Hand-over after the visit to a food and chemicals blending plant.

Two men empty bags by hand there, lifting them off a pallet, slitting them over a hopper and binning the sacks. The plant wants that lifting gone. It needs a column robot that takes bags off the pallet, draws them over the hopper's fixed blade, empties them and drops the sack in a bin. We expect to build 40 a year.

**Work**
- Bags: 25 to 50 kg, paper or woven plastic, dusty, 700 to 800 mm long, about 400 wide and 150 thick. The sack is scrap afterwards.
- Payload at the wrist: 100 kg, gripper included.
- Bag centres lie 800 to 1,900 mm from the column's axis. Pallet, hopper and bin spread over an arc of 220 degrees.
- Pallet 150 mm high, stack up to 1,300 mm, hopper rim at 1,200 mm.
- 100 bags an hour.

**Site**
- Fixed base within 1,200 by 1,200 mm, on concrete.
- Clear height 3,400 mm with everything at its highest.
- A fork truck with forks of 120 by 45 mm sets the machine down. It may weigh 1,100 kg at most.
- 380 V three-phase, 5.75 kVA, and air at 0.6 MPa. The control cabinet stands apart and isn't part of this job; its cables come along the floor.
- Powder gets everywhere. Cleaners work round the base, so no finger may be drawn in there.

**Safety**
- A bag must stay held, and the arm must stay up, if current or air fails.
- If the controls fail at full speed and load, each axis must still be stopped mechanically.

**Interface**
- Wrist face to ISO 9409-1-80-6-M8, as the plant has other tools for it.

Our shop is a steel fabricator and machine builder, working to order. No piece may need its own mould, die or casting pattern, and the large frames share one boring mill.

The designer's answer:

**What the loads ask**

The worst case is 100 kg at full stretch. I set the reach at 2,200 mm, so that the far bags at 1,900 mm are taken with the elbow still bent. The payload gives 981 N x 2.2 m = 2.2 kN m at the column. With my estimates for the arms (54 kg for the forearm, 125 kg for carriage and inner arm) it is about 3.8 kN m. This moment acts even at rest, so bearings should carry it rather than motors.

**Turning column, folding arm**

One choice is a fixed column with a shoulder joint on the carriage. That adds a heavy joint to the lifted mass, and the column blocks the arm at the sides. If the whole column turns, the rails always face the inner arm. The second choice is a telescopic arm, but its slides would sit in the powder and stick out behind when short. Two links with upright hinges fold instead: 1,050 mm to the elbow and 1,150 mm to the wrist. Only the lift then works against gravity.

The base turns 130 degrees each way and the elbow 138, which brings the wrist in to 794 mm. At 145.5 the folded gripper, with its shaker out, would meet the drum.

**A column wide enough for its rails**

Two size 35 rails stand 190 mm apart, and their blocks are 70 mm wide, so they span 260 mm. A 280 mm square tube with 8 mm walls takes them. Its section modulus is 767 cm3, so 3.8 kN m gives 5 MPa, and about 7 beside the hand holes, or some 20 at their edges, where S235 yields at 235. With the carriage at the top, the tube's bending lowers the tip by about 0.7 mm. The moment on the blocks is about 3.2 kN m; over their 270 mm spacing, and shared by two, that is 6 kN a block.

**Lifting without a counterweight**

A belt with its motor on top needs a separate catch in case it breaks. I use a module 3 rack with the motor and a 25:1 planetary gearbox on the carriage, under the arm. The motor travels with the load, but its brake acts on the rack through gears, with no belt between. The 21-tooth pinion has a 31.5 mm pitch radius:
- Needed: (125 + 54 + 100) kg x 9.81 = 2.7 kN.
- Given: 6.9 kN rated. The peak is limited to 8.4 kN, because the tooth force is then 8.4 / cos 20 = 8.9 kN and the gearbox shaft takes 9 kN.
- Brake: 10 N m x 25 / 0.0315 m = 7.9 kN.

Travel is 1,600 mm and takes the pin tips from 15 to 1,615 mm above the floor.

**Base, elbow and wrist drives**

The base has a crossed-roller ring with 112 outer teeth of module 5. An 18-tooth pinion and a 35:1 gearbox turn it, with the drive's torque limit at 1,400 N m to spare the end stops. The loaded, stretched machine has roughly 930 kg m2 with the rotor, so it reaches 82 deg/s in about 1 s. The limit puts 225 N m on a gearbox good for 330.

The elbow's 141:1 cycloidal reducer carries the forearm on its own bearing. That sees 981 x 1.15 + 530 x 0.575 = 1,430 N m of tilting, against 2,150. Its motor gives 540 N m rated and 1,610 peak; the reducer allows 1,960 at starts. The wrist has a 50:1 gearbox with the required ISO face and gives 110 N m.

Both pinion drives sit on flanges with an eccentric spigot. Turning a flange in its slots sets the mesh.

**Holding a bag that is being emptied**

Suction cups leak on woven, dusty bags and lose the bag once it is slit. The sack is scrap, so piercing is allowed. Two shafts, 244 mm apart, carry six pins each and swing them 95 degrees inward, so that the shut pins rise toward their points.

Each bank has a 32 mm air cylinder: 0.6 x 804 mm2 = 483 N. With the pins shut its lever arm is 58 mm, which gives 28 N m. Half of a 50 kg bag, hanging right at the tips 95 mm out, asks 23 N m. The pins' valves are bistable and a non-return valve traps the air, so the pins stay shut without current, and without supply air for as long as the trapped air lasts.

A 25 mm shaker empties the sack, and a comb-shaped plate with 150 mm of stroke pushes it off the pins.

**When the controls fail**

Overtravel switches on base, lift and elbow open the contactors. Behind them come hydraulic absorbers.

The base needs most: about 950 J at full load and speed. Rubber blocks in the 66 mm high room inside the slewing ring would take only some 400 J a side, by my estimate. I let the stop slide 49 mm each way in a slot, between two 1,700 J absorbers under the ring seat. A lug on the turntable meets it at 146 degrees, and it is solid at 169.

The elbow has a pair of 230 J absorbers at each end for an estimated 460 J. The lift has one at each end.

**Steel frames, finished after welding**

At 40 a year, base, column and arms are S235 plate and tube, laser-cut, sawn and welded. Welding pulls them out of true, so ring seat, rail seats, arm root and hub bores are machined afterwards, each frame in one clamping. Dowels in slots let column and arm fit faces that were drilled apart. Pinions are 42CrMo4 with hardened teeth. Gripper plates and posts are aluminium 6061, because their mass counts against the payload. Shafts and levers are stainless, and the pins are hardened 420.

**Powder, fingers and cables**

Bellows cover rails and rack. A drum hides the slewing gear, and the ring seat runs out beneath its edge with a 3 mm gap.

The harness rises through a 120 mm hole in the middle of the base, where it can twist, and passes to the arm by a cable chain. A corrugated hose crosses the elbow. At the wrist, cable and air tube hang in bows that wind onto the stem for one turn each way. Nine covered hand holes give access to the harness, and eight nipples take grease.

**Building and servicing it**

The absorbers go into the base from below before it is set on the floor plate; the first one's rod is pushed home to let the second pass. Next come slewing ring, column, base drive, drum, rails and rack. Carriage, lift drive, inner arm, elbow, forearm and wrist follow, then the gripper, whose lower frame is built on the bench. Bellows, cable chain and covers go on last. The slewing ring's screws can be reached through key holes as the column turns.

Once the machine is set down, the fork pockets come off, and their screws go back into the column's holes to keep the powder out. Then the torque limits of base and lift are set.

**Check against the brief**

- Payload 100 kg: met by calculation at elbow, column and lift drive. The limits of the rail blocks, the slewing ring and the wrist gearbox's bearing are still to be checked with their makers, and the arms' welds to be worked out. The gripper should weigh about 33 kg, which leaves room for a 50 kg bag.
- Bag centres 800 to 1,900 mm: met, 794 to 2,200. Arc of 220 degrees: met, 260.
- Stack and hopper heights: met by the pin tips, which reach 1,615 mm against 1,300, and 115 against the pallet's 150 with the lower end raised. How far a held bag sags over a full stack is to be tested.
- 100 bags an hour: two lifts of 1.4 m and two swings of 220 degrees, with their starts, take about 15 s of the 36 s. Emptying time is to be tested.
- Base: met, 1,000 mm square. How deep its twelve M20 anchors must go in the plant's concrete is to be worked out. Height: met, about 3,010 mm at the top of the cable chain.
- Mass: met on estimates of 815 to 925 kg; to be weighed.
- Forks: met, the pockets are 180 by 80 mm inside. Balance with the arm folded and the load on the pockets' screws are to be worked out, then tested.
- 5.75 kVA: the motors' ratings add up to 5.75 kW before losses, so they must not all run at full rating together. The cycle's highest draw, with losses and power factor, is to be worked out before release, then measured.
- Fingers: met, the drum's gap is 3 mm. Held arm: met, the brake holds 7.9 kN against 2.7. Wrist face: met, six M8 on an 80 mm circle. No piece made here needs its own mould, die or pattern. The boring mill's hours for 40 machines a year are to be added up.
- Powder: rails, rack and slewing gear are covered, but the gripper's bushes lie open and need wipers, not in the model yet.
- Held bag: missed in a hard stop and once the trapped air is gone, met at rest without current. The grip's 28 N m against 23 is used up when a falling arm is braked at 2 m/s2, so a hard stop is to be tested, and so is how long the trapped air holds, and whether a paper sack tears at its twelve pins (41 N each) or in the blade's pull. Each pin cylinder needs a spring-closed rod lock, opened only to move the pins and sized for a hard stop. Its size, its valve and its place at the cylinder's nose, where the trunnion sits, are to be worked out.
- Mechanical stops: missed at the wrist and at the lift's lower end, met by estimate on the base (1,510 J of 1,700) and at the elbow (590 of 800), not shown at the lift's upper end. At the lower end hanging pins touch the floor 15 mm past the range, 10 mm into the absorber's stroke. That stop, its switch and the end of the range must go up 100 mm, so that the absorber is home with the pins at 15 + 100 - 30 = 85 mm, still below the pallet's top. How the brake, pinion and rack hold the lift over the shorter range is to be worked out with it. The elbow's absorbers are home at 143.8 degrees, with the wrist 691 mm from the column's axis. The gripper reaches 355 mm from the wrist with the shaker out, which leaves 691 - 355 = 336 mm, against 305 for the drum and 280 for the standing side of the cable chain. The fork pockets reach 364 mm and would be hit, so they come off. Within the elbow's range 794 - 355 = 439 mm are left. That clears the drum, but not the outermost anchors, which stand 80 mm high and up to 462 mm out. Only with the lift's range ending 100 mm higher do the pins pass 35 mm over them. The wrist has no hard stop, and a runaway there would tear its cable and tube. It needs a buffered stop just short of half a turn each way, enough for bags taken either way round. Its absorber, and a place for it clear of cable and tube, are to be worked out.

Other weak spots: the elbow's absorbers work right at their rating, and above it if their motor drives on: about 590 J then meets the pair's emergency limit of 800. If the lift motor drives on into its stop, about 380 J meets an emergency limit of 400, too close for an estimate: it must be worked out with the motor's inertia, and a larger absorber chosen if it fails. In the same case the base's absorber gets 950 + 1,400 x 0.4 = 1,510 J of its 1,700; with the 2,050 N m that the gearbox would allow, it would be about 1,770. A brake that closes at speed can put up to 8 x 35 = 280 N m on the base's gearbox and 10 x 25 = 250 N m on the lift's. Both are rated at 330, and the tooth forces of 6.6 and 8.4 kN stay under the 9 kN their shafts take. But a brake's rating is the least it holds, so its maker must state the highest torque before release. Brakes of 16 N m would overload both. On the lift, 8 N m would hold 6.3 kN, little more than twice the weight of 2.7, so its brake has 10 N m and holds 7.9. At the elbow's stop an 800 mm bag, whose corners reach 447 mm from the wrist, can be pressed up to 305 - (691 - 447) = 61 mm against the drum; it gives way, but may burst. Whether the plant can accept that is still to be asked. The fence must close the full circle: the base can run to 169 degrees each way, and a bent elbow reaches past that.

Open points, not yet in the model that follows:
- Hold up its release: the pin cylinders' rod locks, the wipers at the gripper's bushes, the wrist's stop, and the lift's lower stop with its switch and the end of the range.

design.py (build123d, millimetres) builds the pieces and their assembly, and ends with product, the parts list, where each made piece names the folder of its shop programs. Its other words: bodies: what moves as one, the first standing still; joins: how the copies of a body hold; joints: a tree, each at 0 in the pose drawn; stops: copies that meet at the end of a range; loops: pins that close a linkage; couples: gears, screws, belts and cables; followers: pushed along until they touch; cables: drawn only; order: each copy with the way it comes from, and how far; show: about six seconds of the product at work; stands: false if it is held, hung or bolted down; mounted: what a wall, door or bench holds; slings: cloth or cord fast to two bodies; carries: the load of its use; yearly: how many are made in a year; spec: the ratings, loads, sizes and flows of such a product; drives: what moves each axis; tools: tool points with their payload; unit: two parts of one bought reducer or screw. Part 1 of 6:

FILE: design.py
"""Four-axis column robot that lifts bags off a pallet: base, lift, elbow and wrist, with a pin gripper."""

import math
from collections import namedtuple
from functools import cache

from build123d import *


# ---------------------------------------------------------------- axes and pose
INNER, FORE = 1050, 1150  # base axis to elbow, elbow to wrist
BASE_RANGE, ELBOW_RANGE, WRIST_RANGE = 130, 138, 360
LIFT_DOWN, LIFT_UP = 1260, 340
BASE_TURN, ELBOW_TURN, GRIPPER_TURN = 30, 90, -44

# ---------------------------------------------------------------- base
FLOOR, FLOOR_T = 1000, 15
FOOT, FOOT_T, FOOT_OPENING = 720, 20, 460
ANCHOR_OUT, ANCHOR_IN, ANCHOR_L = 320, 230, 80  # M20; they go on into the concrete and are drawn from the floor up
BOX, BOX_FLAT, BOX_H, BOX_T, BOX_BEND = 560, 300, 117, 8, 12
SEAT_T, RECESS, CABLE_WAY = 20, 2, 120
SOCKET_X, SOCKET_Z, SOCKET_CUT, SOCKET_CORNER, SOCKET_PITCH = 68, 72, (86, 35), 4, (103, 32)  # size 16B bulkhead housings
AIR_INLET_Z, BASE_HATCH_ANGLES = 25, (45, 135)  # a hand hole beside each overtravel switch
RING_MODULE, RING_TEETH, RING_FACE = 5, 112, 50
RING_SPIGOT, RING_RACE, RING_BORE, RING_H, RING_STEP = 536, 448, 357, 70, 10
RING_OUTER_CIRCLE, RING_INNER_CIRCLE, RING_BOLTS = 507, 393, 20
KEY_HOLE, KEY_HOLE_ANGLES, PLUG_ANGLE = 26, (-9, 99), 9  # where a key reaches the ring's screws, as the column is turned: through the ring seat, and through the column's foot
SEAT_GAP = 1  # the ring seat runs out to the drum, so that no finger reaches the teeth
HATCH, HATCH_CORNER, HATCH_COVER, HATCH_PITCH, HATCH_T = (126, 56), 20, (166, 76), (146, 40), 2  # hand holes along the harness

# ---------------------------------------------------------------- earth screws and cable clips
BASE_EARTH_Y, BASE_EARTH_PITCH, ARM_EARTH_AT, EARTH_PITCH, EARTH_BOSS = 165, 64, 255, 30, (20, 20, 16)  # each conductor has a screw of its own
Clip = namedtuple("Clip", "d band width leg end screw")  # leg, end: from its axis to its screw, and to the end of its tab
HARNESS_CLIP = Clip(30, 2.8, 15, 25, 33, 6)  # its eleven leads pack to 31.5, and squeeze its lining
LEAD_CLIP = Clip(8, 2.3, 12, 12.5, 18.5, 5)
EARTH_CLIP, EARTH_CLIP_AT = Clip(5, 2.3, 12, 11, 17, 5), 40  # so far from its screws, two clips take the twist of the earth lead in the slewing ring

# ---------------------------------------------------------------- end stops
Buffer = namedtuple("Buffer", "d pitch length stroke rod button button_h nose thread flats flats_l")  # nose: plain, before the thread, and as much room under the button when the rod is home
SWITCH_D, SWITCH_L, SWITCH_NUT, SWITCH_GAP = 12, 50, (17, 4), 2  # a lug passes an overtravel switch at half of its sensing range
TRIP = SWITCH_D / 2 + 1  # from a lug at the end of its range to the switch's middle: the whole face is still free
ELBOW_OVERRUN = 3.5  # degrees from the end of the elbow's range to the middle of its buffers' stroke
LIFT_OVERRUN = 5  # from the end of the lift's range to its buffer
SLEW_LUG_D, SLEW_LUG_L, SLEW_LUG_R = 60, 63, 135  # round, so that it pushes the stop straight along its slot
SLEW_FLAG, SLEW_SWITCH_R = (40, 20, 55), 85  # opposite the lug; it trips the base's switches, and passes inside the stop
SLEW_STOP_R, SLEW_HEAD, SLEW_NECK, SLEW_CORNER, SLEW_SLIDE_PLAY = 125, (90, 50, 21), (60, 32), 10, 1  # the stop slides in a slot of the ring seat, between two shock absorbers
SLEW_SHOE, SLEW_SHOE_T, SLEW_TAIL, SLEW_POCKET, SLEW_POCKET_PLAY, SLEW_SCREW_PITCH = (120, 70, 70), 20, 80, 8, 0.2, 28
SLEW_BUFFER, SLEW_BUFFER_NUT, SLEW_BUFFER_SPARE = Buffer(64, 2, 140, 50, 19, 48, 22, 3, 111, 47, 19), (73, 10), 1  # the slot ends so far short of the stroke
SLEW_BRACKET, SLEW_BRACKET_X, SLEW_BUFFER_DROP = (30, 90, 92), 130, 47
ELBOW_BUFFER_R, ELBOW_BUFFER_PITCH, ELBOW_BUFFER_Z, ELBOW_BUFFER_IN, ELBOW_BUFFER_NUT = 318, 36, 20, 30, 28  # two shock absorbers at each end take the loaded forearm's 460 J at full speed
ELBOW_STOP_R, ELBOW_STOP_SECTION, ELBOW_LUG, ELBOW_LUG_GAP = 332, (80, 35), (60, 30, 121), 0.3
FLAG_R, ELBOW_FLAG = 150, (110, 25, 8)  # trips the elbow's switches
LIFT_STOP, LIFT_STOP_X, DAMPER_UP = (40, 40, 48), 46, 30
DAMPER_D, DAMPER_L, DAMPER_ROD, DAMPER_STROKE = 25, 110, 8, 25
LIFT_LUG_W, LIFT_LUG_H, LIFT_LUG_SCREWS, LIFT_LUG_DOWELS = 20, 50, (-175, -50, 110), (-20, 80)

# ---------------------------------------------------------------- turntable and column
DRUM, DRUM_H, GUARD_T, GUARD_BEND, GUARD_ARC = 610, 112, 2, 3, 160
NOSE_W, NOSE_END, NOSE_START, NOSE_GAP = 200, 420, 290, 4
TABLE_T, COLUMN_FOOT_D, COLUMN_FOOT_T = 25, 600, 24
COLUMN_FOOT_CIRCLE, FOOT_BOLT_STEP, FOOT_WASHER_T = 550, 34, 3  # four screws at each side
NOTCH_W, NOTCH_Y = 220, 254
RACE_PORT, TEETH_PORT, NIPPLE_ROOM = (205, 90), (280, 120), 20  # radius and angle of the slewing ring's grease nipples
BASE_PINION_TEETH, BASE_PINION_W, BASE_PINION_BOSS = 18, 45, 22
COLUMN, COLUMN_WALL, COLUMN_CORNER, COLUMN_TOP, CAP_T = 280, 8, 16, 2580, 15
GUSSET_H, GUSSET_FOOT, GUSSET_TOP, GUSSET_T, GUSSET_AT = 445, 80, 25, 12, 110
LOOP_L, LOOP_H, LOOP_W, LOOP_WALL, LOOP_Y, LOOP_Z, LOOP_PITCH = 200, 100, 100, 10, 80, 1055, (50, 42)  # pockets for a fork truck
PAD_FROM, PAD_L, PAD_T, PAD_SEAT = 305, 2270, 15, 10
PAD_OUT, RAIL_PAD_W, RACK_PAD_W = 120, 50, 90
RAIL_X, RAIL_FROM, RAIL_L, RAIL_PITCH, RAIL_W, RAIL_H = 95, 309, 2268, 80, 34, 29  # size 35 profile rail, which runs past both fixed ends of the bellows
BLOCK_H, BLOCK_W, BLOCK_L, BLOCK_PITCH, BLOCK_SPAN = 55, 70, 112, 50, 270
RACK_MODULE, RACK_TEETH, RACK_SIDE, RACK_PITCH, RACK_HOLES = 3, 212, 29, 125, 16
LIFT_PINION_TEETH, LIFT_PINION_W, LIFT_PINION_BOSS = 21, 33, 26
HAND_HOLE, HAND_HOLE_Z, HAND_COVER, HAND_CIRCLE = 110, (730, 1300, 2400), 150, 130  # in the column's back
CLIP_Z = HAND_HOLE_Z[1]  # the clip carries the harness where it hangs and twists
BELLOWS_W, BELLOWS_BACK, BELLOWS_FRONT, LOWER_PLEATS, UPPER_PLEATS = 286, 146, 220, 44, 33
PLEAT, FRAME_W = 30, 20
FRAME_T, FRAME_LIP, FRAME_TAB, FRAME_SCREW_X, BAR = 2, 15, 74, 95, 20
BIN_W, BIN_FLANGE, BIN_FRONT, BIN_H, BIN_SCREW_X = 304, 360, 234, 185, 169  # the box that the lower bellows folds into
DUCT_W, DUCT_H, DUCT_WALL, DUCT_END, DUCT_WINDOW, DUCT_CORNER = 120, 80, 6, 264, (92, 44), 8
DUCT_WAY = 60  # through the column's wall and the arm's
CHAIN_X, CHAIN_W, CHAIN_H, CHAIN_R, CHAIN_PITCH, CHAIN_LINKS = -205, 104, 58, 190, 62, 36
CHAIN_Y, CHAIN_BOX_Z, CHAIN_DUCT_Z, CHAIN_FEET = -20, 1495, 2025, (70, 84)
CHAIN_CLAMP, CHAIN_CLAMP_T, JAWS, JAW_SQUEEZE = (98, 48, 40), 3, (84, 40, 20), 0.5  # strain relief inside each end bracket
LAYER, ABREAST = 10, 18  # the leads' places in the chain

# ---------------------------------------------------------------- carriage and inner arm
CARRIAGE_Z, CARRIAGE_W, CARRIAGE_H, CARRIAGE_T, SKIRT_T, LIFT_DROP = 1940, 280, 390, 20, 3, 115
BLOCK_PORT, SKIRT_PORT, PINION_PORT = 38, 16, (-20, 186)  # grease nipples of the blocks and of the lift's pinion
ROOT_FROM, ROOT_H, ROOT_T, ROOT_SCREW_X, ROOT_PITCH = 1895, 222, 20, 122, 52
ARM_Z, ARM_ROOT_W, ARM_TIP_W, ARM_ROOT_H, ARM_TIP_H = 1935, 200, 160, 162, 144
ARM_FLANGE_T, ARM_WEB_T, RIB_AT, ARM_HATCH_AT = 8, 6, 365, (215, 460)
BARREL_D, BARREL_Z, BARREL_H = 220, 1925, 163
ADAPTER_D, ADAPTER_T, ADAPTER_SPIGOT, ADAPTER_CIRCLE, ADAPTER_PORTS = 200, 15, 10, 180, 146
RV_D, RV_PILOT, RV_FLANGE, RV_SEAT, RV_CIRCLE = 190, 160, 24, 35, 175  # cycloidal reducer, size 80 of the compact series
RV_OUT, RV_OUT_CIRCLE, RV_DROP, RV_TOP, RV_DRAIN = 135, 110, 50, 24, 26
CLAMP_D, CLAMP_L, CLAMP_Y = 50, 16, 17  # the clamping hub of its input
HOSE_D, HOSE_ARM, HOSE_FORE = 34, 234, 255  # its glands, on the middle lines of the arms, from the elbow axis

# ---------------------------------------------------------------- forearm and wrist
HUB_D, HUB_Z, HUB_H, HUB_ROUND = 222, 1790, 130, 4
HUB_POCKET, HUB_WEB, HUB_RECESS, HUB_BORE, COVER_D, COVER_T, COVER_CIRCLE = 186, 20, 10, 80, 210, 4, 198
BEAM_Z, BEAM_H, BEAM_T, BEAM_BEND, BEAM_ROOT_W, BEAM_TIP_W = 1855, 100, 4, 12, 190, 120
BEAM_LIP = 40  # the seams of its two folded halves, from their sides
BEAM_HATCH_AT, BEAM_HATCH_SIDE = (450, 930), 10  # clear of the seam
WRIST_LEADS, HANG_CABLE, HANG_AIR = [(1055, 24), (1055, -4)], (850, 22), (905, 22)  # glands: from the elbow, and toward their half's side
HANG_CLIP_AT, HANG_CLIP_SIDE, STEM_CLIP_Z, STEM_CLIP_ANGLE = (860, 1000), -14, 36, 35  # clips of the gripper's leads, under the forearm and on the stem
WRIST_D, WRIST_Z, WRIST_H = 159, 1795, 135
WRIST_PILOT, WRIST_FLANGE, WRIST_FLANGE_T, WRIST_CIRCLE, WRIST_ADAPTER, WRIST_DROP = 120, 145, 8, 135, 12, 16
WRIST_PILOT_L, WRIST_RELIEF = 22, 0.5
TOOL_CIRCLE, TOOL_PILOT, TOOL_D, TOOL_DOWEL_D = 80, 50, 100, 8  # ISO 9409-1-80-6-M8
STEM_SLOT_L, STEM_SLOT_DEPTH = 10, 8.5  # the flange's dowel stands in a radial slot, so that it only clocks the stem, and the spigot alone centres it
STEM_D, STEM_L, STEM_FLANGE, STEM_FLANGE_T, STEM_SPIGOT, STEM_CIRCLE, SPIGOT_L = 60, 103, 114, 13, 25, 42, 5

# ---------------------------------------------------------------- gripper: x across, y along the bag
PLATE_T, UPPER_W, UPPER_L, MAIN_W, MAIN_L, MAIN_Z = 15, 170, 320, 330, 600, 1495
WINDOW_END, WINDOW_END_Y, WINDOW_SIDE, WINDOW_SIDE_X = (240, 85), 210, (80, 76), 92
POST_T, POST_W, POST_PITCH, UPRIGHT_H = 16, 44, 16, 115
POST_DOWEL, POST_DOWEL_PITCH, LEG_DOWEL_PITCH = 4, 34, 18
GUIDE_D, GUIDE_Y, GUIDE_Z, GUIDE_BUSH = 20, 135, 1580, 26
GUIDE_PLAY, GUIDE_FLANGE, GUIDE_FLANGE_T, SHAKER_BUFFER_BORE = 0.1, 32, 3, 19
SHAKER_Y, SHAKER_Z, SHAKER_W, SHAKE, SHAKER_STROKE = 62, 1595, 50, 25, 40  # buffers on the guide rods end the shake, and the piston reaches neither cap
LEG_W, LEG_T, LEG_H, LEG_CORNER, LEG_PITCH, LEG_LIP = 70, 20, 150, 8, 44, 4
LEG_OPENINGS = ((30, 8), (72, 16))  # from its foot, and diameter
SHAFT_X, SHAFT_Z, SHAFT_D = 122, 1370, 25
BEARING_BORE, BEARING_D, BEARING_W = 17, 35, 10  # 6003
PINS, PIN_PITCH, PIN_D, PIN_OUT, PIN_POINT = 6, 100, 8, 65, 16
PIN_IN, PIN_GROOVE_AT, PIN_GROOVE_D, PIN_GROOVE_W, PIN_SCREW_L = 17, 12, 6, 4.2, 12  # its shank in the holder, with a groove for the set screw
HOLDER_W, HOLDER_T, HOLDER_DROP = 36, 22, 30
LEVER_L, LEVER_T, LEVER_HUB, LEVER_EYE, LEVER_Y, PIN_STROKE = 85, 12, 44, 22, 100, 125  # the pins swing 95 degrees, so that they rise toward their points when shut
PIVOT_D, PIVOT_BUSH, TRUNNION_X, TRUNNION = 8, 12, 65, (70, 42, 20)
CHEEK_W, CHEEK_T, CHEEK_PITCH, CHEEK_GAP = 24, 12, 12, 2.2
PUSH_D, FORK_D, FORK_L, FORK_END, FORK_SLOT = 16, 26, 60, 12, 52
STRIPPER_W, STRIPPER_L, STRIPPER_T, STRIPPER_Z, STRIPPER_STROKE = 132, 590, 6, 1390, 150
COMB_W, COMB_ROOT, BAG_SWITCH_X = 14, 22, -148  # slots that let the pins pass at any height of the stripper; the switch that looks down at the bag
CRADLE_SIZE, CRADLE_DROP, CRADLE_PITCH, CRADLE_WINDOW, SPACER_D = (96, 60), 35, (76, 36), 52, 12  # the stripper's cylinder stands on a plate under the frame
STRIPPER_ROD_D, STRIPPER_ROD_L, STRIPPER_ROD_Y, STRIPPER_BUSH = 12, 294, 280, 18
VALVE_Y, VALVE_SIZE, VALVE_PITCH, VALVE_ROWS, VALVE_SCREWS, MANIFOLD_T = 50, (136, 70, 45), 28, (18, -14), 124, 18
CASE_Y, CASE_SIZE, CASE_WALL, CASE_LID, CASE_BOSS, CASE_PITCH, CASE_EDGE = -45, (110, 70, 42), 3, 4, 6, 40, 25  # junction box
BOARD_SIZE, BOARD_T, BOARD_PITCH, TERMINAL_Y = (84, 48), 1.6, (76, 40), -12

# ---------------------------------------------------------------- bought drives
Servo = namedtuple("Servo", "side circle screw pilot shaft reach stator brake encoder plug offset out drop")  # out, drop: an angled plug's outlet, from the motor's axis and from its socket's
BIG_SERVO = Servo(130, 145, 8, 110, 22, 55, 165, 50, 45, 30, 22, 130, 40)  # base and lift
ELBOW_SERVO = Servo(130, 145, 8, 110, 22, 55, 105, 36, 32, 30, 22, 130, 40)
WRIST_SERVO = Servo(80, 90, 6, 70, 19, 35, 88, 0, 25, 14, 14, 62, 18)
GEARBOX_SIDE, GEARBOX_L, GEARBOX_NOSE, GEARBOX_PILOT, GEARBOX_CIRCLE = 120, 120, 55, 80, 130
GEARBOX_SHAFT, GEARBOX_SHOULDER, KEY_W, KEY_H, KEY_L, KEYWAY = 32, 14, 10, 8, 50, 19.3  # DIN 6885
GEARBOX_FLANGE, PINION_HUB, BOSS_D = 16, 59, 50
DRIVE_FLANGE_L, DRIVE_FLANGE_END, DRIVE_FLANGE_T, DRIVE_SPIGOT, DRIVE_SPIGOT_L = 200, 90, 16, 108, 10  # the base's pinion passes the turntable's bore for this spigot
DRIVE_SPIGOT_PLAY = 0.1
ECCENTRIC, SLOT_CIRCLE, SLOT_SCREWS, SLOT_SWING, FLANGE_WASHER_T = (2, 2), 170, 16, 8, 2  # turned in its slots, a drive flange moves its pinion 0.3 into or out of mesh
WASHER_D, WASHER_T, WASHER_ROOM = 42, 8, 46
KEYWAY_ROUND, ROOM_ROUND = 0.5, 1  # inside corners of the hardened pinions
BASE_RATIO, LIFT_RATIO, ELBOW_RATIO, WRIST_RATIO = 35, 25, 141, 50
COMPACT, COMPACT_PITCH, COMPACT_L, COMPACT_ROD, COMPACT_PORT = 47, 32.5, 44, 7, 8.2  # ISO 21287, 32 bore
ROUND_D, ROUND_L, ROUND_NOSE, ROUND_NOSE_L, ROUND_ROD, ROUND_THREAD, ROUND_PORT = 42, 69.5, 30, 26, 34, 22, 9  # round cylinder, 32 bore
BORE, ROD_D = 32, 12  # of all four cylinders
POWER, SIGNAL, LIGHT, SENSOR, REED_LEAD, EARTH, TUBE, GREASE_WAY = 13, 7, 8, 4, 3, 5, 6, 4  # cables, air tubes and grease passages
CHAIN_LEADS = {1: (POWER, LIGHT, LIGHT, POWER), 0: (SENSOR, EARTH, SENSOR), -1: (SIGNAL, LIGHT, SIGNAL, SIGNAL)}  # by layer
PLAY, TIGHT, LEAD_IN, BACKLASH = 0.04, 0.02, 0.5, 0.06
DOWEL_IN, KNOCK_OUT = {4: 6, 6: 10, 8: 8, 10: 14, 12: 14}, {4: 2.5, 6: 3.3, 8: 4.5, 10: 6.6, 12: 6.6}  # by a dowel's diameter: half of its length, and the hole behind it
DOWEL_PLAY, DRILL_POINT = 0.2, 118
DOWEL_SLOT_ROOM = 1  # each way, in the slot that takes the second dowel of column foot and arm root
DIAMOND_LAND, DIAMOND_FLANK, DIAMOND_PLAY = 0.25, 30, 0.02  # a diamond pin's lands as a share of its diameter, the angle of its flanks, and its head's play
EDGE_BREAK = 0.5  # on the cut edges of plates that a hand meets

# ---------------------------------------------------------------- sizes that follow
BOX_Z = FLOOR_T + FOOT_T
SEAT_Z = BOX_Z + BOX_H
RING_Z = SEAT_Z + SEAT_T - RECESS
TABLE_Z = RING_Z + RING_H - RECESS
TABLE_TOP = TABLE_Z + TABLE_T
COLUMN_Z = TABLE_TOP + COLUMN_FOOT_T
TABLE_R = DRUM / 2 - GUARD_T
DRUM_Z = COLUMN_Z - DRUM_H
DRIVE_Y = RING_MODULE * (RING_TEETH + BASE_PINION_TEETH) / 2
FACE = COLUMN / 2
CARRIAGE_BACK = FACE + PAD_SEAT + BLOCK_H
CARRIAGE_FRONT = CARRIAGE_BACK + CARRIAGE_T
LIFT_AXIS = CARRIAGE_Z - LIFT_DROP
RACK_STEP = math.pi * RACK_MODULE
RACK_X = -RACK_MODULE * LIFT_PINION_TEETH / 2  # pitch line
RACK_BACK = RACK_SIDE - RACK_MODULE
RACK_SCREW = RACK_BACK - 10  # from the pitch line
RACK_Z = LIFT_AXIS - 43.5 * RACK_STEP  # middle of the rack, with a gap facing the pinion
ARM_L = INNER - CARRIAGE_FRONT - ROOT_T
ARM_TAPER = math.degrees(math.atan((ARM_ROOT_W - ARM_TIP_W) / 2 / ARM_L))
ARM_SLOPE = math.degrees(math.atan((ARM_ROOT_H - ARM_TIP_H) / ARM_L))
DUCT_Y = CHAIN_Y - 2 * CHAIN_R
DUCT_AT = -DUCT_Y - CARRIAGE_FRONT - ROOT_T  # along the arm
BEAM_TAPER = math.degrees(math.atan((BEAM_ROOT_W - BEAM_TIP_W) / 2 / FORE))
BEAM_TOP, BEAM_FLOOR = BEAM_Z + BEAM_H / 2, BEAM_Z - BEAM_H / 2 + BEAM_T
TOOL_Z = WRIST_Z - WRIST_DROP
UPPER_Z = TOOL_Z - STEM_L - PLATE_T
MAIN_TOP = MAIN_Z + PLATE_T
HANGER_X, UPRIGHT_X = (UPPER_W - POST_T) / 2, (MAIN_W - POST_T) / 2
SHAKER_SPARE = (SHAKER_STROKE - SHAKE) / 2
DRIVE_POST_X = POST_T - UPPER_W / 2 + COMPACT_L + SHAKER_STROKE + COMPACT_ROD + SHAKER_SPARE + POST_T / 2
SHAKER_BUFFER_L = (MAIN_W - UPPER_W) / 2 - POST_T - GUIDE_FLANGE_T - SHAKE
LEG_Y = (MAIN_L - LEG_T) / 2
SHAFT_SHOULDER = MAIN_L / 2 - LEG_LIP - BEARING_W
LEVER_LEAN = math.degrees(math.asin(PIN_STROKE / 2 / LEVER_L))
LEVER_Z = SHAFT_Z + LEVER_L * math.cos(math.radians(LEVER_LEAN))
EYE_X = SHAFT_X - PIN_STROKE / 2
NOSE_X = -TRUNNION_X - TRUNNION[2] / 2  # the pin cylinder's shoulder
PUSH_L = EYE_X - NOSE_X - ROUND_ROD - 5  # behind a thin nut, to the fork's pin
CHEEK_Y = TRUNNION[0] / 2 + CHEEK_GAP + CHEEK_T / 2
CRADLE_TOP = MAIN_Z - CRADLE_DROP
STRIPPER_STEM_L = CRADLE_TOP - COMPACT_ROD - STRIPPER_Z - STRIPPER_T

# ---------------------------------------------------------------- holes and shared features
UP, DOWN = (Align.CENTER, Align.CENTER, Align.MIN), (Align.CENTER, Align.CENTER, Align.MAX)
PITCH = {3: 0.5, 4: 0.7, 5: 0.8, 6: 1, 8: 1.25, 10: 1.5, 12: 1.75, 16: 2, 20: 2.5}
CLEAR = {3: 3.4, 4: 4.5, 5: 5.5, 6: 6.6, 8: 9, 10: 11, 12: 13.5, 16: 17.5, 20: 22}
HEAD = {3: 5.5, 4: 7, 5: 8.5, 6: 10, 8: 13, 10: 16, 12: 18, 16: 24}
HEX_HEAD = {8: 5.3}
SINK = {5: 10, 6: 11, 8: 15, 10: 18, 12: 20, 16: 26}
CENTRE = [(0, 0)]

# kind: clear, sunk (counterbored) or cone (countersunk) for a screw of that size; tapped, reamed or plain at that size
Holes = namedtuple("Holes", "kind face spots size depth blind pitch", defaults=(False, None))


def top(z):
    return Plane.XY.offset(z)


def under(z=0):
    """A face that looks down; its x is the piece's, its y runs the other way."""
    return Plane((0, 0, z), (1, 0, 0), (0, 0, -1))


def side(origin, normal):
    """An upright face; its y is the piece's z."""
    return Plane(origin, Vector(0, 0, 1).cross(Vector(normal)), normal)


def polar(r, angle):
    return r * math.cos(math.radians(angle)), r * math.sin(math.radians(angle))


def circle(d, count, start=0):
    return [polar(d / 2, start + 360 * k / count) for k in range(count)]


def grid(dx, dy, at=(0, 0)):
    return [(at[0] + x, at[1] + y) for x in sorted({-dx / 2, dx / 2}) for y in sorted({-dy / 2, dy / 2})]


def row(pitch, count, middle=0):
    return [middle + pitch * (k - (count - 1) / 2) for k in range(count)]


def flipped(spots):
    return [(x, -y) for x, y in spots]


def pitch_of(holes):
    return holes.pitch or PITCH[holes.size]


def cut(*patterns):
    """Cuts hole patterns into the piece that is being built."""
    for h in patterns:
        d = CLEAR[h.size] if h.kind in ("clear", "sunk", "cone") else h.size
        with Locations(h.face), Locations(*h.spots):
            Cylinder(d / 2, h.depth, align=DOWN, mode=Mode.SUBTRACT)
            if h.kind == "sunk":
                Cylinder(SINK[h.size] / 2, h.size + 1, align=DOWN, mode=Mode.SUBTRACT)
            if h.kind == "cone":
                Cone(d / 2, 1.12 * h.size, 1.12 * h.size - d / 2, align=DOWN, mode=Mode.SUBTRACT)
            if h.kind == "reamed":
                Cone(d / 2, d / 2 + LEAD_IN, LEAD_IN, align=DOWN, mode=Mode.SUBTRACT)
            if h.kind == "reamed" and h.blind and d <= 12:
                Cylinder(d / 2 - 0.1, h.depth + 0.5, align=DOWN, mode=Mode.SUBTRACT)
                with Locations((0, 0, -h.depth - 0.5)):
                    Cone(0, d / 2 - 0.1, (d / 2 - 0.1) / math.tan(math.radians(DRILL_POINT / 2)), align=DOWN, mode=Mode.SUBTRACT)
            if h.kind == "tapped" and h.blind:
                Cylinder((d - pitch_of(h)) / 2, h.depth + 3 * pitch_of(h), align=DOWN, mode=Mode.SUBTRACT)


def dowel_holes(face, spots, size, t):
    """Reamed as deep as half a dowel's full diameter goes, so that its chamfer stops on the step; a knock-out hole goes through the rest of the plate."""
    return Holes("reamed", face, spots, size, DOWEL_IN[size] - size / 10 + DOWEL_PLAY, True), Holes("plain", face, spots, KNOCK_OUT[size], t)


def dowel_slot(spot, size):
    """The mouth of a slot along x in a plate's underside; the dowel in it only clocks the plate about the other one."""
    with BuildSketch() as slot:
        with Locations(spot):
            SlotOverall(size + 2 * DOWEL_SLOT_ROOM, size + PLAY)
    return slot.face()


def seats(places, *patterns, lift=0):
    """Where the screws of these holes bear, on a piece at each of these places."""
    places = places if isinstance(places, list) else [places]
    return [p * h.face.location * Pos(x, y, lift - (h.size + 1) * (h.kind == "sunk")) for p in places for h in patterns for x, y in h.spots]


def threads(*patterns):
    return [{"male": False, "d": h.size, "pitch": pitch_of(h), "from": list(h.face.from_local_coords((x, y, 0))), "to": list(h.face.from_local_coords((x, y, -h.depth)))} for h in patterns for x, y in h.spots]


def male(d, pitch, z0, z1):
    return [{"male": True, "d": d, "pitch": pitch, "from": [0, 0, z0], "to": [0, 0, z1]}]


def shaped(corners, plane=Plane.XY):
    """A sketch through corners (x, y), (x, y, chamfer) or (x, y, 0, radius)."""
    with BuildSketch() as sketch:
        with BuildLine():
            Polyline(*[c[:2] for c in corners], close=True)
        make_face()
        for c in corners:
            if len(c) > 2:
                corner = sketch.vertices().sort_by_distance(c[:2])[0]
                chamfer(corner, c[2]) if c[2] else fillet(corner, c[3])
    face = sketch.face()
    return plane * (face if face.normal_at().Z > 0 else -face)


def turned(corners):
    """Revolves a profile of (radius, z) corners into the piece that is being built."""
    revolve(shaped(corners, Plane.XZ), Axis.Z)


def folded(line, t, bend):
    """The section of a sheet that is bent at the corners of its middle line."""
    points = [Vector(p) for p in line]
    ways = [(b - a).normalized() for a, b in zip(points, points[1:])]
    faces = {1: [], -1: []}
    for p, a, b in zip(points, ways[:1] + ways, ways + ways[-1:]):
        mitre, turn = Vector(-a.Y - b.Y, a.X + b.X) / (1 + a.dot(b)), a.cross(b).Z
        for hand, corners in faces.items():
            q = p + mitre * hand * t / 2
            corners.append((q.X, q.Y, 0, bend if turn * hand > 0 else bend + t) if abs(turn) > 1e-6 else (q.X, q.Y))
    return shaped(faces[1] + faces[-1][::-1])


def box_tube(w, h, wall, length):
    """Extrudes a hollow section along z; its corners are twice the wall."""
    with BuildSketch() as section:
        RectangleRounded(w, h, 2 * wall)
        RectangleRounded(w - 2 * wall, h - 2 * wall, wall, mode=Mode.SUBTRACT)
    extrude(section.sketch, length)


def window(plane, size, depth, corner, spots=CENTRE):
    with BuildSketch(plane) as opening:
        with Locations(*spots):
            RectangleRounded(*size, corner)
    extrude(opening.sketch, -depth, mode=Mode.SUBTRACT)


def break_edges(plate, *heights, longest=0):
    """Chamfers the edges of a plate's faces at these heights: all of them, or only so many of the longest where the others lie in seams."""
    chamfer([edge for z in heights for edge in plate.edges().filter_by_position(Axis.Z, z - 0.01, z + 0.01).sort_by(SortBy.LENGTH)[-longest:]], EDGE_BREAK)


def break_mouths(*patterns):
    """Chamfers the mouths of counterbores."""
    for h in patterns:
        with Locations(h.face), Locations(*h.spots):
            Cone(SINK[h.size] / 2, SINK[h.size] / 2 + EDGE_BREAK, EDGE_BREAK, align=DOWN, mode=Mode.SUBTRACT)


def hatch_taps(faces, wall):
    return [Holes("tapped", face, grid(*HATCH_PITCH), 5, wall) for face in faces]


def hatches(patterns):
    """Cuts a hand hole amid each pattern of a cover's threads."""
    for h in patterns:
        window(h.face, HATCH, h.depth, HATCH_CORNER)
        cut(h)


def grease_port(face, spots, t, size=6, depth=8):
    """A fine thread for a nipple or plug, and the passage through the rest of the wall."""
    return Holes("tapped", face, spots, size, depth, True, 1), Holes("plain", face, spots, size - 2, t)


def flank(half, hand, r, reach):
    """A face of a stop that stands about +y: parallel to a lug that has come to within half degrees of +y, and reach from its middle."""
    turn = Rot(0, 0, -hand * half)
    return side((turn * Pos(-hand * reach, r)).position, (turn * Pos(hand, 0)).position)


def wedge(half, r, reach, section):
    """Extrudes a bar whose two ends are mitred into such flanks."""
    (x, y, _), (width, height) = flank(half, 1, r, reach).origin, section
    slant = width / 2 * math.tan(math.radians(half))
    extrude(shaped([(slant - x, y - width / 2), (x - slant, y - width / 2), (x + slant, y + width / 2), (-x - slant, y + width / 2)]), height)


def gear(module, teeth, first=0, steps=5, backlash=BACKLASH):
    """Involute teeth of 20 degrees with the root that a hob leaves; a tooth points along first."""
    r, alpha, nose, step = module * teeth / 2, math.radians(20), 0.22 * module, 360 / teeth
    root, tip, sunk = r - 1.25 * module, r + module, 1.25 * module - nose
    land = module * (math.pi / 4 - 1.25 * math.tan(alpha)) + backlash / 2 - nose * math.tan(math.pi / 4 - alpha / 2)

    def fillet_point(u):
        p = Vector(u, r - sunk) + Vector(u, -sunk).normalized() * nose
        return p.length, math.degrees(math.atan2(p.X, p.Y) - (u - land) / r)

    def flank_point(rho):
        roll = math.acos(r * math.cos(alpha) / rho)
        return rho, math.degrees(math.pi / 2 / teeth + backlash / 2 / r + alpha - math.tan(alpha) + math.tan(roll) - roll)

    gap = [fillet_point(sunk / math.tan(alpha) * (k / steps) ** 1.3) for k in range(steps + 1)]  # radius, half of the gap's angle
    gap += [flank_point(gap[-1][0] + (tip - gap[-1][0]) * k / steps) for k in range(1, steps + 1)]
    falling, rising = ([polar(rho, step / 2 + hand * half) for rho, half in gap] for hand in (-1, 1))
    with BuildLine(mode=Mode.PRIVATE) as tooth:
        Spline(*falling[::-1])
        RadiusArc(falling[0], rising[0], -root)
        Spline(*rising)
        RadiusArc(rising[-1], polar(tip, 1.5 * step - gap[-1][1]), -tip)
    return Face(Wire([edge.rotate(Axis.Z, first + k * step) for k in range(teeth) for edge in tooth.edges()]))


# ================================================================ base
ANCHORS = grid(2 * ANCHOR_OUT, 2 * ANCHOR_OUT) + grid(2 * ANCHOR_OUT, 2 * ANCHOR_IN) + grid(2 * ANCHOR_IN, 2 * ANCHOR_OUT)
FLOOR_ANCHORS, FOOT_ANCHORS = (Holes("clear", top(t), ANCHORS, 20, t) for t in (FLOOR_T, FOOT_T))


def make_floor_plate():
    with BuildPart() as plate:
        with BuildSketch():
            RectangleRounded(FLOOR, FLOOR, 5)
        extrude(amount=FLOOR_T)
        break_edges(plate, FLOOR_T)
        cut(FLOOR_ANCHORS)
    return plate.part


def make_foot_plate():
    with BuildPart() as plate:
        with BuildSketch():
            RectangleRounded(FOOT, FOOT, 10)
            Circle(FOOT_OPENING / 2, mode=Mode.SUBTRACT)
        extrude(amount=FOOT_T)
        break_edges(plate, FOOT_T)
        cut(FOOT_ANCHORS)
    return plate.part


WALL_MID = (BOX - BOX_T) / 2
WALL_FLAT = BOX_FLAT / 2 - BOX_T / 2 * math.tan(math.radians(22.5))
WALL_LINE = [(WALL_MID, 0), (WALL_MID, WALL_FLAT), (WALL_FLAT, WALL_MID), (-WALL_FLAT, WALL_MID), (-WALL_MID, WALL_FLAT), (-WALL_MID, 0)]
PLUG_FACE = side((0, BOX / 2, 0), (0, 1, 0))
SOCKETS = grid(2 * SOCKET_X, 0, (0, SOCKET_Z))
SOCKET_TAPS = Holes("tapped", PLUG_FACE, [p for at in SOCKETS for p in grid(*SOCKET_PITCH, at)], 4, BOX_T)
AIR_INLET_TAP = Holes("tapped", PLUG_FACE, [(0, AIR_INLET_Z)], 16, BOX_T, pitch=1.5)
BASE_HATCH_TAPS = hatch_taps([side((*polar((BOX + BOX_FLAT) / math.sqrt(8), angle), SOCKET_Z), polar(1, angle)) for angle in BASE_HATCH_ANGLES], BOX_T)


def make_base_wall():
    with BuildPart() as wall:
        extrude(folded(WALL_LINE, BOX_T, BOX_BEND), BOX_H)
    return wall.part


def make_plug_wall():
    with BuildPart() as wall:
        add(make_base_wall())
        window(PLUG_FACE, SOCKET_CUT, BOX_T, SOCKET_CORNER, SOCKETS)
        cut(SOCKET_TAPS, AIR_INLET_TAP)
        hatches(BASE_HATCH_TAPS)
    return wall.part


HATCH_HOLES = Holes("clear", top(HATCH_T), grid(*HATCH_PITCH), 5, HATCH_T)


def make_hatch_cover():
    with BuildPart() as cover:
        with BuildSketch():
            RectangleRounded(*HATCH_COVER, 10)
        extrude(amount=HATCH_T)
        cut(HATCH_HOLES)
    return cover.part


SLEW_TRAVEL, SLEW_BUFFER_OUT = SLEW_BUFFER.stroke - SLEW_BUFFER_SPARE, SLEW_BUFFER.stroke + SLEW_BUFFER.nose + SLEW_BUFFER.button_h
SLEW_NECK_L, SLEW_SLOT = SEAT_T + SLEW_SLIDE_PLAY + SLEW_POCKET, (SLEW_NECK[0] + 2 * SLEW_TRAVEL, SLEW_NECK[1] + SLEW_SLIDE_PLAY)
SLEW_STOP_TAPS = Holes("tapped", under(-SLEW_NECK_L), grid(SLEW_SCREW_PITCH, 0), 12, 20, True)
SLEW_SHOE_HOLES = Holes("sunk", under(-SLEW_SHOE[2]), SLEW_STOP_TAPS.spots, SLEW_STOP_TAPS.size, SLEW_SHOE[2] - SLEW_POCKET)
SLEW_BRACKET_TAP = Holes("tapped", side((0, 0, -SLEW_BUFFER_DROP), (-1, 0, 0)), CENTRE, SLEW_BUFFER.d, SLEW_BRACKET[0], pitch=SLEW_BUFFER.pitch)
SLEW_SWITCHES = [tuple(flank(180 - BASE_RANGE, hand, SLEW_SWITCH_R, SLEW_FLAG[0] / 2 + TRIP).origin)[:2] for hand in (1, -1)]
OUTER_BOLTS = circle(RING_OUTER_CIRCLE, RING_BOLTS, PLUG_ANGLE - BASE_TURN)
INNER_BOLTS = circle(RING_INNER_CIRCLE, RING_BOLTS, 180 / RING_BOLTS)
SEAT_RING_TAPS = Holes("tapped", top(SEAT_T - RECESS), OUTER_BOLTS, 16, SEAT_T - RECESS)
SEAT_SWITCH_TAPS = Holes("tapped", top(SEAT_T), SLEW_SWITCHES, SWITCH_D, SEAT_T, pitch=1)
SEAT_KEY_HOLES = Holes("plain", top(SEAT_T), [polar(RING_INNER_CIRCLE / 2, angle) for angle in KEY_HOLE_ANGLES], KEY_HOLE, SEAT_T)
SEAT_EARTH_TAPS = Holes("tapped", under(), flipped(grid(BASE_EARTH_PITCH, 0, (0, BASE_EARTH_Y))[::-1]), 6, 11, True)
SEAT_CLIP_TAP = Holes("tapped", under(), flipped([(-BASE_EARTH_PITCH / 2 - EARTH_CLIP.leg, BASE_EARTH_Y - EARTH_CLIP_AT)]), EARTH_CLIP.screw, 10, True)
SEAT_TRACK = (RING_RACE - 8, RING_SPIGOT + 0.1)  # the machined seat, whose rim centres the ring
TABLE_TRACK = (RING_BORE - 1, RING_RACE + 0.1)  # clear of the slew lug and its seam


def track(plane, diameters):
    """Sinks a ring-shaped seat with a lead-in at its rim."""
    inner, outer = (d / 2 for d in diameters)
    profile = [(inner, 0), (inner, -RECESS), (outer, -RECESS), (outer, -LEAD_IN), (outer + LEAD_IN, 0)]
    revolve(plane * shaped(profile, Plane.XZ), Axis.Z, mode=Mode.SUBTRACT)


def make_ring_seat():
    half, flat = BOX / 2, BOX_FLAT / 2
    octagon = [(half, -flat), (half, flat), (flat, half), (-flat, half), (-half, flat), (-half, -flat), (-flat, -half), (flat, -half)]
    with BuildPart() as seat:
        with BuildSketch():
            add(shaped([(*p, 0, BOX_BEND + BOX_T) for p in octagon]))
            Circle(TABLE_R - SEAT_GAP)
        extrude(amount=SEAT_T)
        break_edges(seat, 0, SEAT_T)
        track(top(SEAT_T), SEAT_TRACK)
        window(top(SEAT_T), SLEW_SLOT, SEAT_T, SLEW_CORNER, [(0, -SLEW_STOP_R)])
        cut(Holes("plain", top(SEAT_T), CENTRE, CABLE_WAY, SEAT_T), SEAT_RING_TAPS, SEAT_SWITCH_TAPS, SEAT_KEY_HOLES, SEAT_EARTH_TAPS, SEAT_CLIP_TAP)
    return seat.part


def make_slew_stop():  # its head lies on the ring seat, and its neck reaches through the slot
    with BuildPart() as stop:
        with BuildSketch():
            RectangleRounded(*SLEW_HEAD[:2], SLEW_CORNER)
        extrude(amount=SLEW_HEAD[2])
        with BuildSketch():
            RectangleRounded(*SLEW_NECK, SLEW_CORNER)
        extrude(amount=-SLEW_NECK_L)
        break_edges(stop, -SLEW_NECK_L)
        cut(SLEW_STOP_TAPS)
    return stop.part


def make_slew_shoe():  # on the stop's neck: its top bears under the ring seat, and its tail hangs between the shock absorbers' buttons
    length, width, height = SLEW_SHOE
    with BuildPart() as shoe:
        Box(length, width, SLEW_SHOE_T, align=DOWN)
        Box(SLEW_TAIL, width, height, align=DOWN)
        window(top(0), [size + SLEW_POCKET_PLAY for size in SLEW_NECK], SLEW_POCKET, SLEW_CORNER)
        chamfer(shoe.faces().sort_by(Axis.Z)[-1].inner_wires()[0].edges(), LEAD_IN)
        cut(SLEW_SHOE_HOLES)
    return shoe.part


def make_slew_bracket():
    with BuildPart() as bracket:
        Box(*SLEW_BRACKET, align=(Align.MIN, Align.CENTER, Align.MAX))
        cut(SLEW_BRACKET_TAP)
    return bracket.part


def make_slew_lug():
    with BuildPart() as lug:
        Cylinder(SLEW_LUG_D / 2, SLEW_LUG_L, align=UP)
    return lug.part


def make_slew_flag():
    with BuildPart() as flag:
        Box(*SLEW_FLAG, align=UP)
    return flag.part


# ================================================================ turntable and drum
GEARBOX_BOLTS = circle(GEARBOX_CIRCLE, 4, 45)
FLANGE_BOLTS = [(ECCENTRIC[0] + x, ECCENTRIC[1] + y) for x, y in grid(*polar(SLOT_CIRCLE, 90 - SLOT_SCREWS))]
FOOT_BOLTS = [polar(COLUMN_FOOT_CIRCLE / 2, angle) for middle in (0, 180) for angle in row(FOOT_BOLT_STEP, 4, middle)]
RING_PORTS = [polar(*RACE_PORT), polar(*TEETH_PORT)]
FOOT_DOWELS = grid(COLUMN_FOOT_CIRCLE, 0)
GUARD_ANGLES = row(45, 4)
GUARD_SEAM = 0.2  # degrees, half of the gap at the front
GUARD_PLACES = [Rot(0, 0, -90 + hand * (GUARD_ARC / 2 + GUARD_SEAM)) for hand in (1, -1)]
GUARD_SCREW_Z = TABLE_Z + TABLE_T / 2 - DRUM_Z
GUARD_HOLES = [Holes("clear", side((*polar(DRUM / 2, a), GUARD_SCREW_Z), polar(1, a)), CENTRE, 5, GUARD_T + 1) for a in GUARD_ANGLES]
NOSE_MID = (NOSE_W - GUARD_T) / 2
NOSE_LINE = [(NOSE_MID, NOSE_START), (NOSE_MID, NOSE_END - GUARD_T / 2), (-NOSE_MID, NOSE_END - GUARD_T / 2), (-NOSE_MID, NOSE_START)]
NOSE_H = TABLE_TOP - DRUM_Z
NOSE_HOLES = [Holes("clear", side((hand * NOSE_W / 2, (NOSE_START + NOSE_END) / 2, GUARD_SCREW_Z), (hand, 0, 0)), grid(80, 0), 5, GUARD_T) for hand in (1, -1)]
TABLE_RING_TAPS = Holes("tapped", under(RECESS), INNER_BOLTS, 16, TABLE_T - RECESS)
TABLE_KEY_HOLES = Holes("plain", top(TABLE_T), circle(RING_OUTER_CIRCLE, RING_BOLTS, PLUG_ANGLE), KEY_HOLE, TABLE_T)
TABLE_PORTS, TABLE_PASSAGES = grease_port(top(TABLE_T), RING_PORTS, TABLE_T)
TABLE_FOOT_TAPS = Holes("tapped", top(TABLE_T), FOOT_BOLTS, 16, TABLE_T)
TABLE_DOWELS, TABLE_KNOCK_OUTS = dowel_holes(top(TABLE_T), FOOT_DOWELS, 12, TABLE_T)
TABLE_PILOT = Holes("reamed", top(TABLE_T), [(-ECCENTRIC[1], DRIVE_Y + ECCENTRIC[0])], DRIVE_SPIGOT, TABLE_T)
TABLE_FLANGE_TAPS = Holes("tapped", top(TABLE_T), [(-y, DRIVE_Y + x) for x, y in FLANGE_BOLTS], 10, TABLE_T)
TABLE_EDGE_TAPS = [Holes("tapped", Plane(s), CENTRE, 5, 12, True) for s in
                   seats([Pos(0, 0, DRUM_Z - TABLE_Z) * p for p in GUARD_PLACES], *GUARD_HOLES, lift=-GUARD_T) + seats(Pos(0, 0, DRUM_Z - TABLE_Z), *NOSE_HOLES, lift=-GUARD_T)]


def make_turntable():
    with BuildPart() as table:
        with BuildSketch():
            Circle(TABLE_R)
            with Locations((0, (NOSE_END - GUARD_T) / 2)):
                RectangleRounded(NOSE_W - 2 * GUARD_T, NOSE_END - GUARD_T, 5)
        extrude(amount=TABLE_T)
        track(under(), TABLE_TRACK)
        cut(Holes("plain", top(TABLE_T), CENTRE, CABLE_WAY, TABLE_T), TABLE_RING_TAPS, TABLE_KEY_HOLES, TABLE_FOOT_TAPS, TABLE_DOWELS, TABLE_KNOCK_OUTS, TABLE_PILOT)
        cut(TABLE_FLANGE_TAPS, TABLE_PORTS, TABLE_PASSAGES, *TABLE_EDGE_TAPS)
    return table.part

def make_drum_guard():
    with BuildPart() as guard:
        with BuildSketch(Plane.XZ.rotated((0, 0, -GUARD_ARC / 2))):
            with Locations((TABLE_R, 0)):
                Rectangle(GUARD_T, DRUM_H, align=Align.MIN)
        revolve(axis=Axis.Z, revolution_arc=GUARD_ARC)
        cut(*GUARD_HOLES)
    return guard.part


def make_nose_guard():
    with BuildPart() as guard:
        extrude(folded(NOSE_LINE, GUARD_T, GUARD_BEND), NOSE_H)
        cut(*NOSE_HOLES)
    return guard.part


def make_nose_floor():  # shuts the pinion in from below
    half, end = NOSE_W / 2 - GUARD_T, NOSE_END - GUARD_T
    with BuildPart() as floor:
        with BuildSketch() as outline:
            add(shaped([(-half, 0), (half, 0), (half, end, 0, GUARD_BEND), (-half, end, 0, GUARD_BEND)]))
            Circle(RING_SPIGOT / 2 + NOSE_GAP, mode=Mode.SUBTRACT)
            fillet(outline.vertices().group_by(Axis.Y)[0], GUARD_BEND)
        extrude(amount=GUARD_T)
    return floor.part


FLANGE_BORE = Holes("reamed", top(DRIVE_FLANGE_T), CENTRE, GEARBOX_PILOT, DRIVE_FLANGE_T + DRIVE_SPIGOT_L)
FLANGE_GEARBOX_HOLES = Holes("sunk", under(), GEARBOX_BOLTS, 8, DRIVE_FLANGE_T)
FLANGE_SEATS = Holes("clear", top(DRIVE_FLANGE_T), FLANGE_BOLTS, 10, DRIVE_FLANGE_T)


def make_drive_flange():  # carries a gearbox off the middle of its own spigot
    half = [(GEARBOX_SIDE / 2, GEARBOX_SIDE / 2), (DRIVE_FLANGE_END / 2, DRIVE_FLANGE_L / 2), (-DRIVE_FLANGE_END / 2, DRIVE_FLANGE_L / 2), (-GEARBOX_SIDE / 2, GEARBOX_SIDE / 2)]
    swing, spigot = SLOT_SCREWS + SLOT_SWING, (DRIVE_SPIGOT - DRIVE_SPIGOT_PLAY) / 2
    with BuildPart() as flange:
        extrude(shaped([(hand * x, hand * y, 0, 5) for hand in (1, -1) for x, y in half]), DRIVE_FLANGE_T)
        revolve(Pos(*ECCENTRIC) * shaped([(0, 0), (0, -DRIVE_SPIGOT_L), (spigot, -DRIVE_SPIGOT_L, LEAD_IN), (spigot, 0)], Plane.XZ), Axis((*ECCENTRIC, 0), (0, 0, 1)))
        for middle in (90, 270):
            with BuildSketch() as slot:
                with BuildLine(mode=Mode.PRIVATE) as arc:
                    CenterArc(ECCENTRIC, SLOT_CIRCLE / 2, middle - swing, 2 * swing)
                SlotArc(arc.edge(), CLEAR[FLANGE_SEATS.size])
            extrude(slot.sketch, DRIVE_FLANGE_T, dir=(0, 0, 1), mode=Mode.SUBTRACT)
        cut(FLANGE_BORE, FLANGE_GEARBOX_HOLES)
    return flange.part


def pinion_profile(tip, width, boss, bore=GEARBOX_SHAFT / 2):
    """The teeth stand on z = 0, with the boss above them; what the hub leaves under it is room for the end washer."""
    room = width + boss - PINION_HUB
    inside = [(bore, room), (WASHER_ROOM / 2, room, 0, ROOM_ROUND), (WASHER_ROOM / 2, 0)] if room else [(bore, 0)]
    return [(tip, 0), (tip, width), (BOSS_D / 2, width, 0, ROOM_ROUND), (BOSS_D / 2, width + boss, 1), (bore, width + boss, LEAD_IN + GEARBOX_SHAFT / 2 - bore), *inside]


def pinion_body(module, teeth, width, boss):
    extrude(gear(module, teeth), width)
    with Locations((0, 0, width)):
        Cylinder(BOSS_D / 2 + ROOM_ROUND + 0.5, boss, align=UP)
    revolve(shaped(pinion_profile(module * teeth, width, boss), Plane.XZ), Axis.Z, mode=Mode.INTERSECT)
    keyway = [(0, -KEY_W / 2), (KEYWAY, -KEY_W / 2, 0, KEYWAY_ROUND), (KEYWAY, KEY_W / 2, 0, KEYWAY_ROUND), (0, KEY_W / 2)]
    extrude(shaped(keyway), width + boss, mode=Mode.SUBTRACT)


def make_base_pinion():
    with BuildPart() as pinion:
        pinion_body(RING_MODULE, BASE_PINION_TEETH, BASE_PINION_W, BASE_PINION_BOSS)
    return pinion.part


def make_lift_pinion():  # spur teeth
    with BuildPart() as pinion:
        pinion_body(RACK_MODULE, LIFT_PINION_TEETH, LIFT_PINION_W, LIFT_PINION_BOSS)
    return pinion.part


WASHER_PROFILE = [(0, 0), (WASHER_D / 2, 0), (WASHER_D / 2, WASHER_T, 1), (0, WASHER_T)]
WASHER_HOLE = Holes("cone", top(WASHER_T), CENTRE, 12, WASHER_T)


def make_end_washer():
    with BuildPart() as washer:
        turned(WASHER_PROFILE)
        cut(WASHER_HOLE)
    return washer.part


# ================================================================ column
COLUMN_FOOT_HOLES = Holes("clear", top(COLUMN_FOOT_T), FOOT_BOLTS, 16, COLUMN_FOOT_T)
COLUMN_FOOT_KEY_HOLES = Holes("plain", top(COLUMN_FOOT_T), [polar(RING_OUTER_CIRCLE / 2, angle) for angle in (PLUG_ANGLE, 180 - PLUG_ANGLE)], KEY_HOLE, COLUMN_FOOT_T)
COLUMN_FOOT_NIPPLE_HOLES = Holes("plain", top(COLUMN_FOOT_T), RING_PORTS, NIPPLE_ROOM, COLUMN_FOOT_T)
COLUMN_FOOT_DOWEL, COLUMN_FOOT_KNOCK_OUT = dowel_holes(under(), FOOT_DOWELS[:1], 12, COLUMN_FOOT_T)
COLUMN_FOOT_SLOT, COLUMN_FOOT_SLOT_DEPTH = dowel_slot(FOOT_DOWELS[1], COLUMN_FOOT_DOWEL.size), DOWEL_IN[COLUMN_FOOT_DOWEL.size] + DOWEL_PLAY


def make_column_foot():
    with BuildPart() as foot:
        with BuildSketch():
            Circle(COLUMN_FOOT_D / 2)
            Circle(CABLE_WAY / 2 + 10, mode=Mode.SUBTRACT)
            with Locations((0, NOTCH_Y + NOTCH_W / 2)):
                RectangleRounded(NOTCH_W, NOTCH_W, 8, mode=Mode.SUBTRACT)  # room for the drive flange
        extrude(amount=COLUMN_FOOT_T)
        break_edges(foot, COLUMN_FOOT_T)
        extrude(COLUMN_FOOT_SLOT, COLUMN_FOOT_SLOT_DEPTH, mode=Mode.SUBTRACT)
        chamfer(foot.edges(Select.LAST).group_by(Axis.Z)[0], LEAD_IN)
        cut(COLUMN_FOOT_HOLES, COLUMN_FOOT_DOWEL, COLUMN_FOOT_KNOCK_OUT, COLUMN_FOOT_KEY_HOLES, COLUMN_FOOT_NIPPLE_HOLES)
    return foot.part


LIFT_STOP_TAP = Holes("tapped", side((0, 0, DAMPER_UP), (0, 1, 0)), CENTRE, DAMPER_D, LIFT_STOP[1], pitch=1.5)
LUG_FROM, LUG_TO = -CARRIAGE_H / 2, BLOCK_SPAN / 2
LUG_LOW, LUG_HIGH = CARRIAGE_Z - LIFT_DOWN + LUG_FROM, CARRIAGE_Z + LIFT_UP + LUG_TO  # the ends of the carriage's lug, at the ends of the range
STOP_REACH = LIFT_OVERRUN + DAMPER_STROKE + DAMPER_L - LIFT_STOP[1]
LIFT_STOP_LOW, LIFT_STOP_HIGH = LUG_LOW - STOP_REACH, LUG_HIGH + STOP_REACH
FRAME_BEND, FRAME_CORNER = 2, 3
FRAME_RISE = FRAME_BEND + FRAME_T  # a bellows frame stands off its piece by the bend
SWITCH_LOW, SWITCH_HIGH = LUG_LOW - TRIP, LUG_HIGH + TRIP
COLUMN_L = COLUMN_TOP - COLUMN_Z
COLUMN_FRONT, COLUMN_REAR, COLUMN_LEFT, COLUMN_RIGHT = (side((x * FACE, y * FACE, -COLUMN_Z), (x, y, 0)) for x, y in ((0, -1), (0, 1), (-1, 0), (1, 0)))
COLUMN_CLIP_TAP = Holes("tapped", COLUMN_FRONT, [(0, CLIP_Z)], HARNESS_CLIP.screw, COLUMN_WALL)
COLUMN_EARTH_TAPS = Holes("tapped", COLUMN_FRONT, [(0, HAND_HOLE_Z[0] + up) for up in (0, EARTH_PITCH)], 6, COLUMN_WALL)
COLUMN_EARTH_CLIP_TAP = Holes("tapped", COLUMN_FRONT, [(-EARTH_CLIP.leg, HAND_HOLE_Z[0] - EARTH_CLIP_AT)], EARTH_CLIP.screw, COLUMN_WALL)
COLUMN_LOOP_TAPS = [Holes("tapped", face, [p for at in grid(2 * LOOP_Y, 0, (0, LOOP_Z)) for p in grid(*LOOP_PITCH, at)], 8, COLUMN_WALL) for face in (COLUMN_LEFT, COLUMN_RIGHT)]
COLUMN_HAND_HOLES = Holes("plain", COLUMN_REAR, [(0, z) for z in HAND_HOLE_Z], HAND_HOLE, COLUMN_WALL)
COLUMN_COVER_HOLES = Holes("clear", top(HATCH_T), circle(HAND_CIRCLE, 4, 45), 5, HATCH_T)
COLUMN_COVER_TAPS = Holes("tapped", COLUMN_REAR, [(x, y + z) for z in HAND_HOLE_Z for x, y in COLUMN_COVER_HOLES.spots], 5, COLUMN_WALL)
COLUMN_SWITCH_TAPS = Holes("tapped", COLUMN_FRONT, [(LIFT_STOP_X, SWITCH_LOW), (LIFT_STOP_X, SWITCH_HIGH)], SWITCH_D, COLUMN_WALL, pitch=1)
BASE_GLAND_X, BASE_MOTOR_Z = 60, TABLE_TOP + GEARBOX_L


def socket_heights(servo):
    """Of the power socket and the encoder socket, over the flange."""
    return servo.stator - 30, servo.stator + servo.brake + servo.encoder / 2


COLUMN_GLAND_TAPS = [Holes("tapped", COLUMN_REAR, [(BASE_GLAND_X, BASE_MOTOR_Z + z)], d, COLUMN_WALL, pitch=1.5) for z, d in zip(socket_heights(BIG_SERVO), (20, 16))]
COLUMN_WINDOW = Holes("plain", COLUMN_LEFT, [(-CHAIN_Y, CHAIN_BOX_Z)], DUCT_WAY, COLUMN_WALL)


def make_column():
    with BuildPart() as column:
        box_tube(COLUMN, COLUMN, COLUMN_WALL, COLUMN_L)
        cut(COLUMN_WINDOW, COLUMN_HAND_HOLES, COLUMN_COVER_TAPS, COLUMN_CLIP_TAP, COLUMN_EARTH_TAPS, COLUMN_EARTH_CLIP_TAP, COLUMN_SWITCH_TAPS, *COLUMN_GLAND_TAPS, *COLUMN_LOOP_TAPS)
    return column.part


def make_column_cover():
    with BuildPart() as cover:
        Cylinder(HAND_COVER / 2, HATCH_T, align=UP)
        cut(COLUMN_COVER_HOLES)
    return cover.part


FRAME_SCREW_Z = FRAME_LIP / 2
FRAME_SCREWS = grid(2 * FRAME_SCREW_X, 0)
CAP_TAPS = Holes("tapped", side((0, -CARRIAGE_FRONT, FRAME_SCREW_Z), (0, -1, 0)), FRAME_SCREWS, 5, 12, True)


def make_column_cap():
    with BuildPart() as cap:
        extrude(shaped([(-FACE, -CARRIAGE_FRONT), (FACE, -CARRIAGE_FRONT), (FACE, FACE, 0, COLUMN_CORNER), (-FACE, FACE, 0, COLUMN_CORNER)]), CAP_T)
        cut(CAP_TAPS)
    return cap.part


BIN_SCREW_Z = row(100, 2, BIN_H / 2)
GUSSET_TAPS = Holes("tapped", top(GUSSET_T), [(BIN_SCREW_X - FACE, z) for z in BIN_SCREW_Z], 5, GUSSET_T)
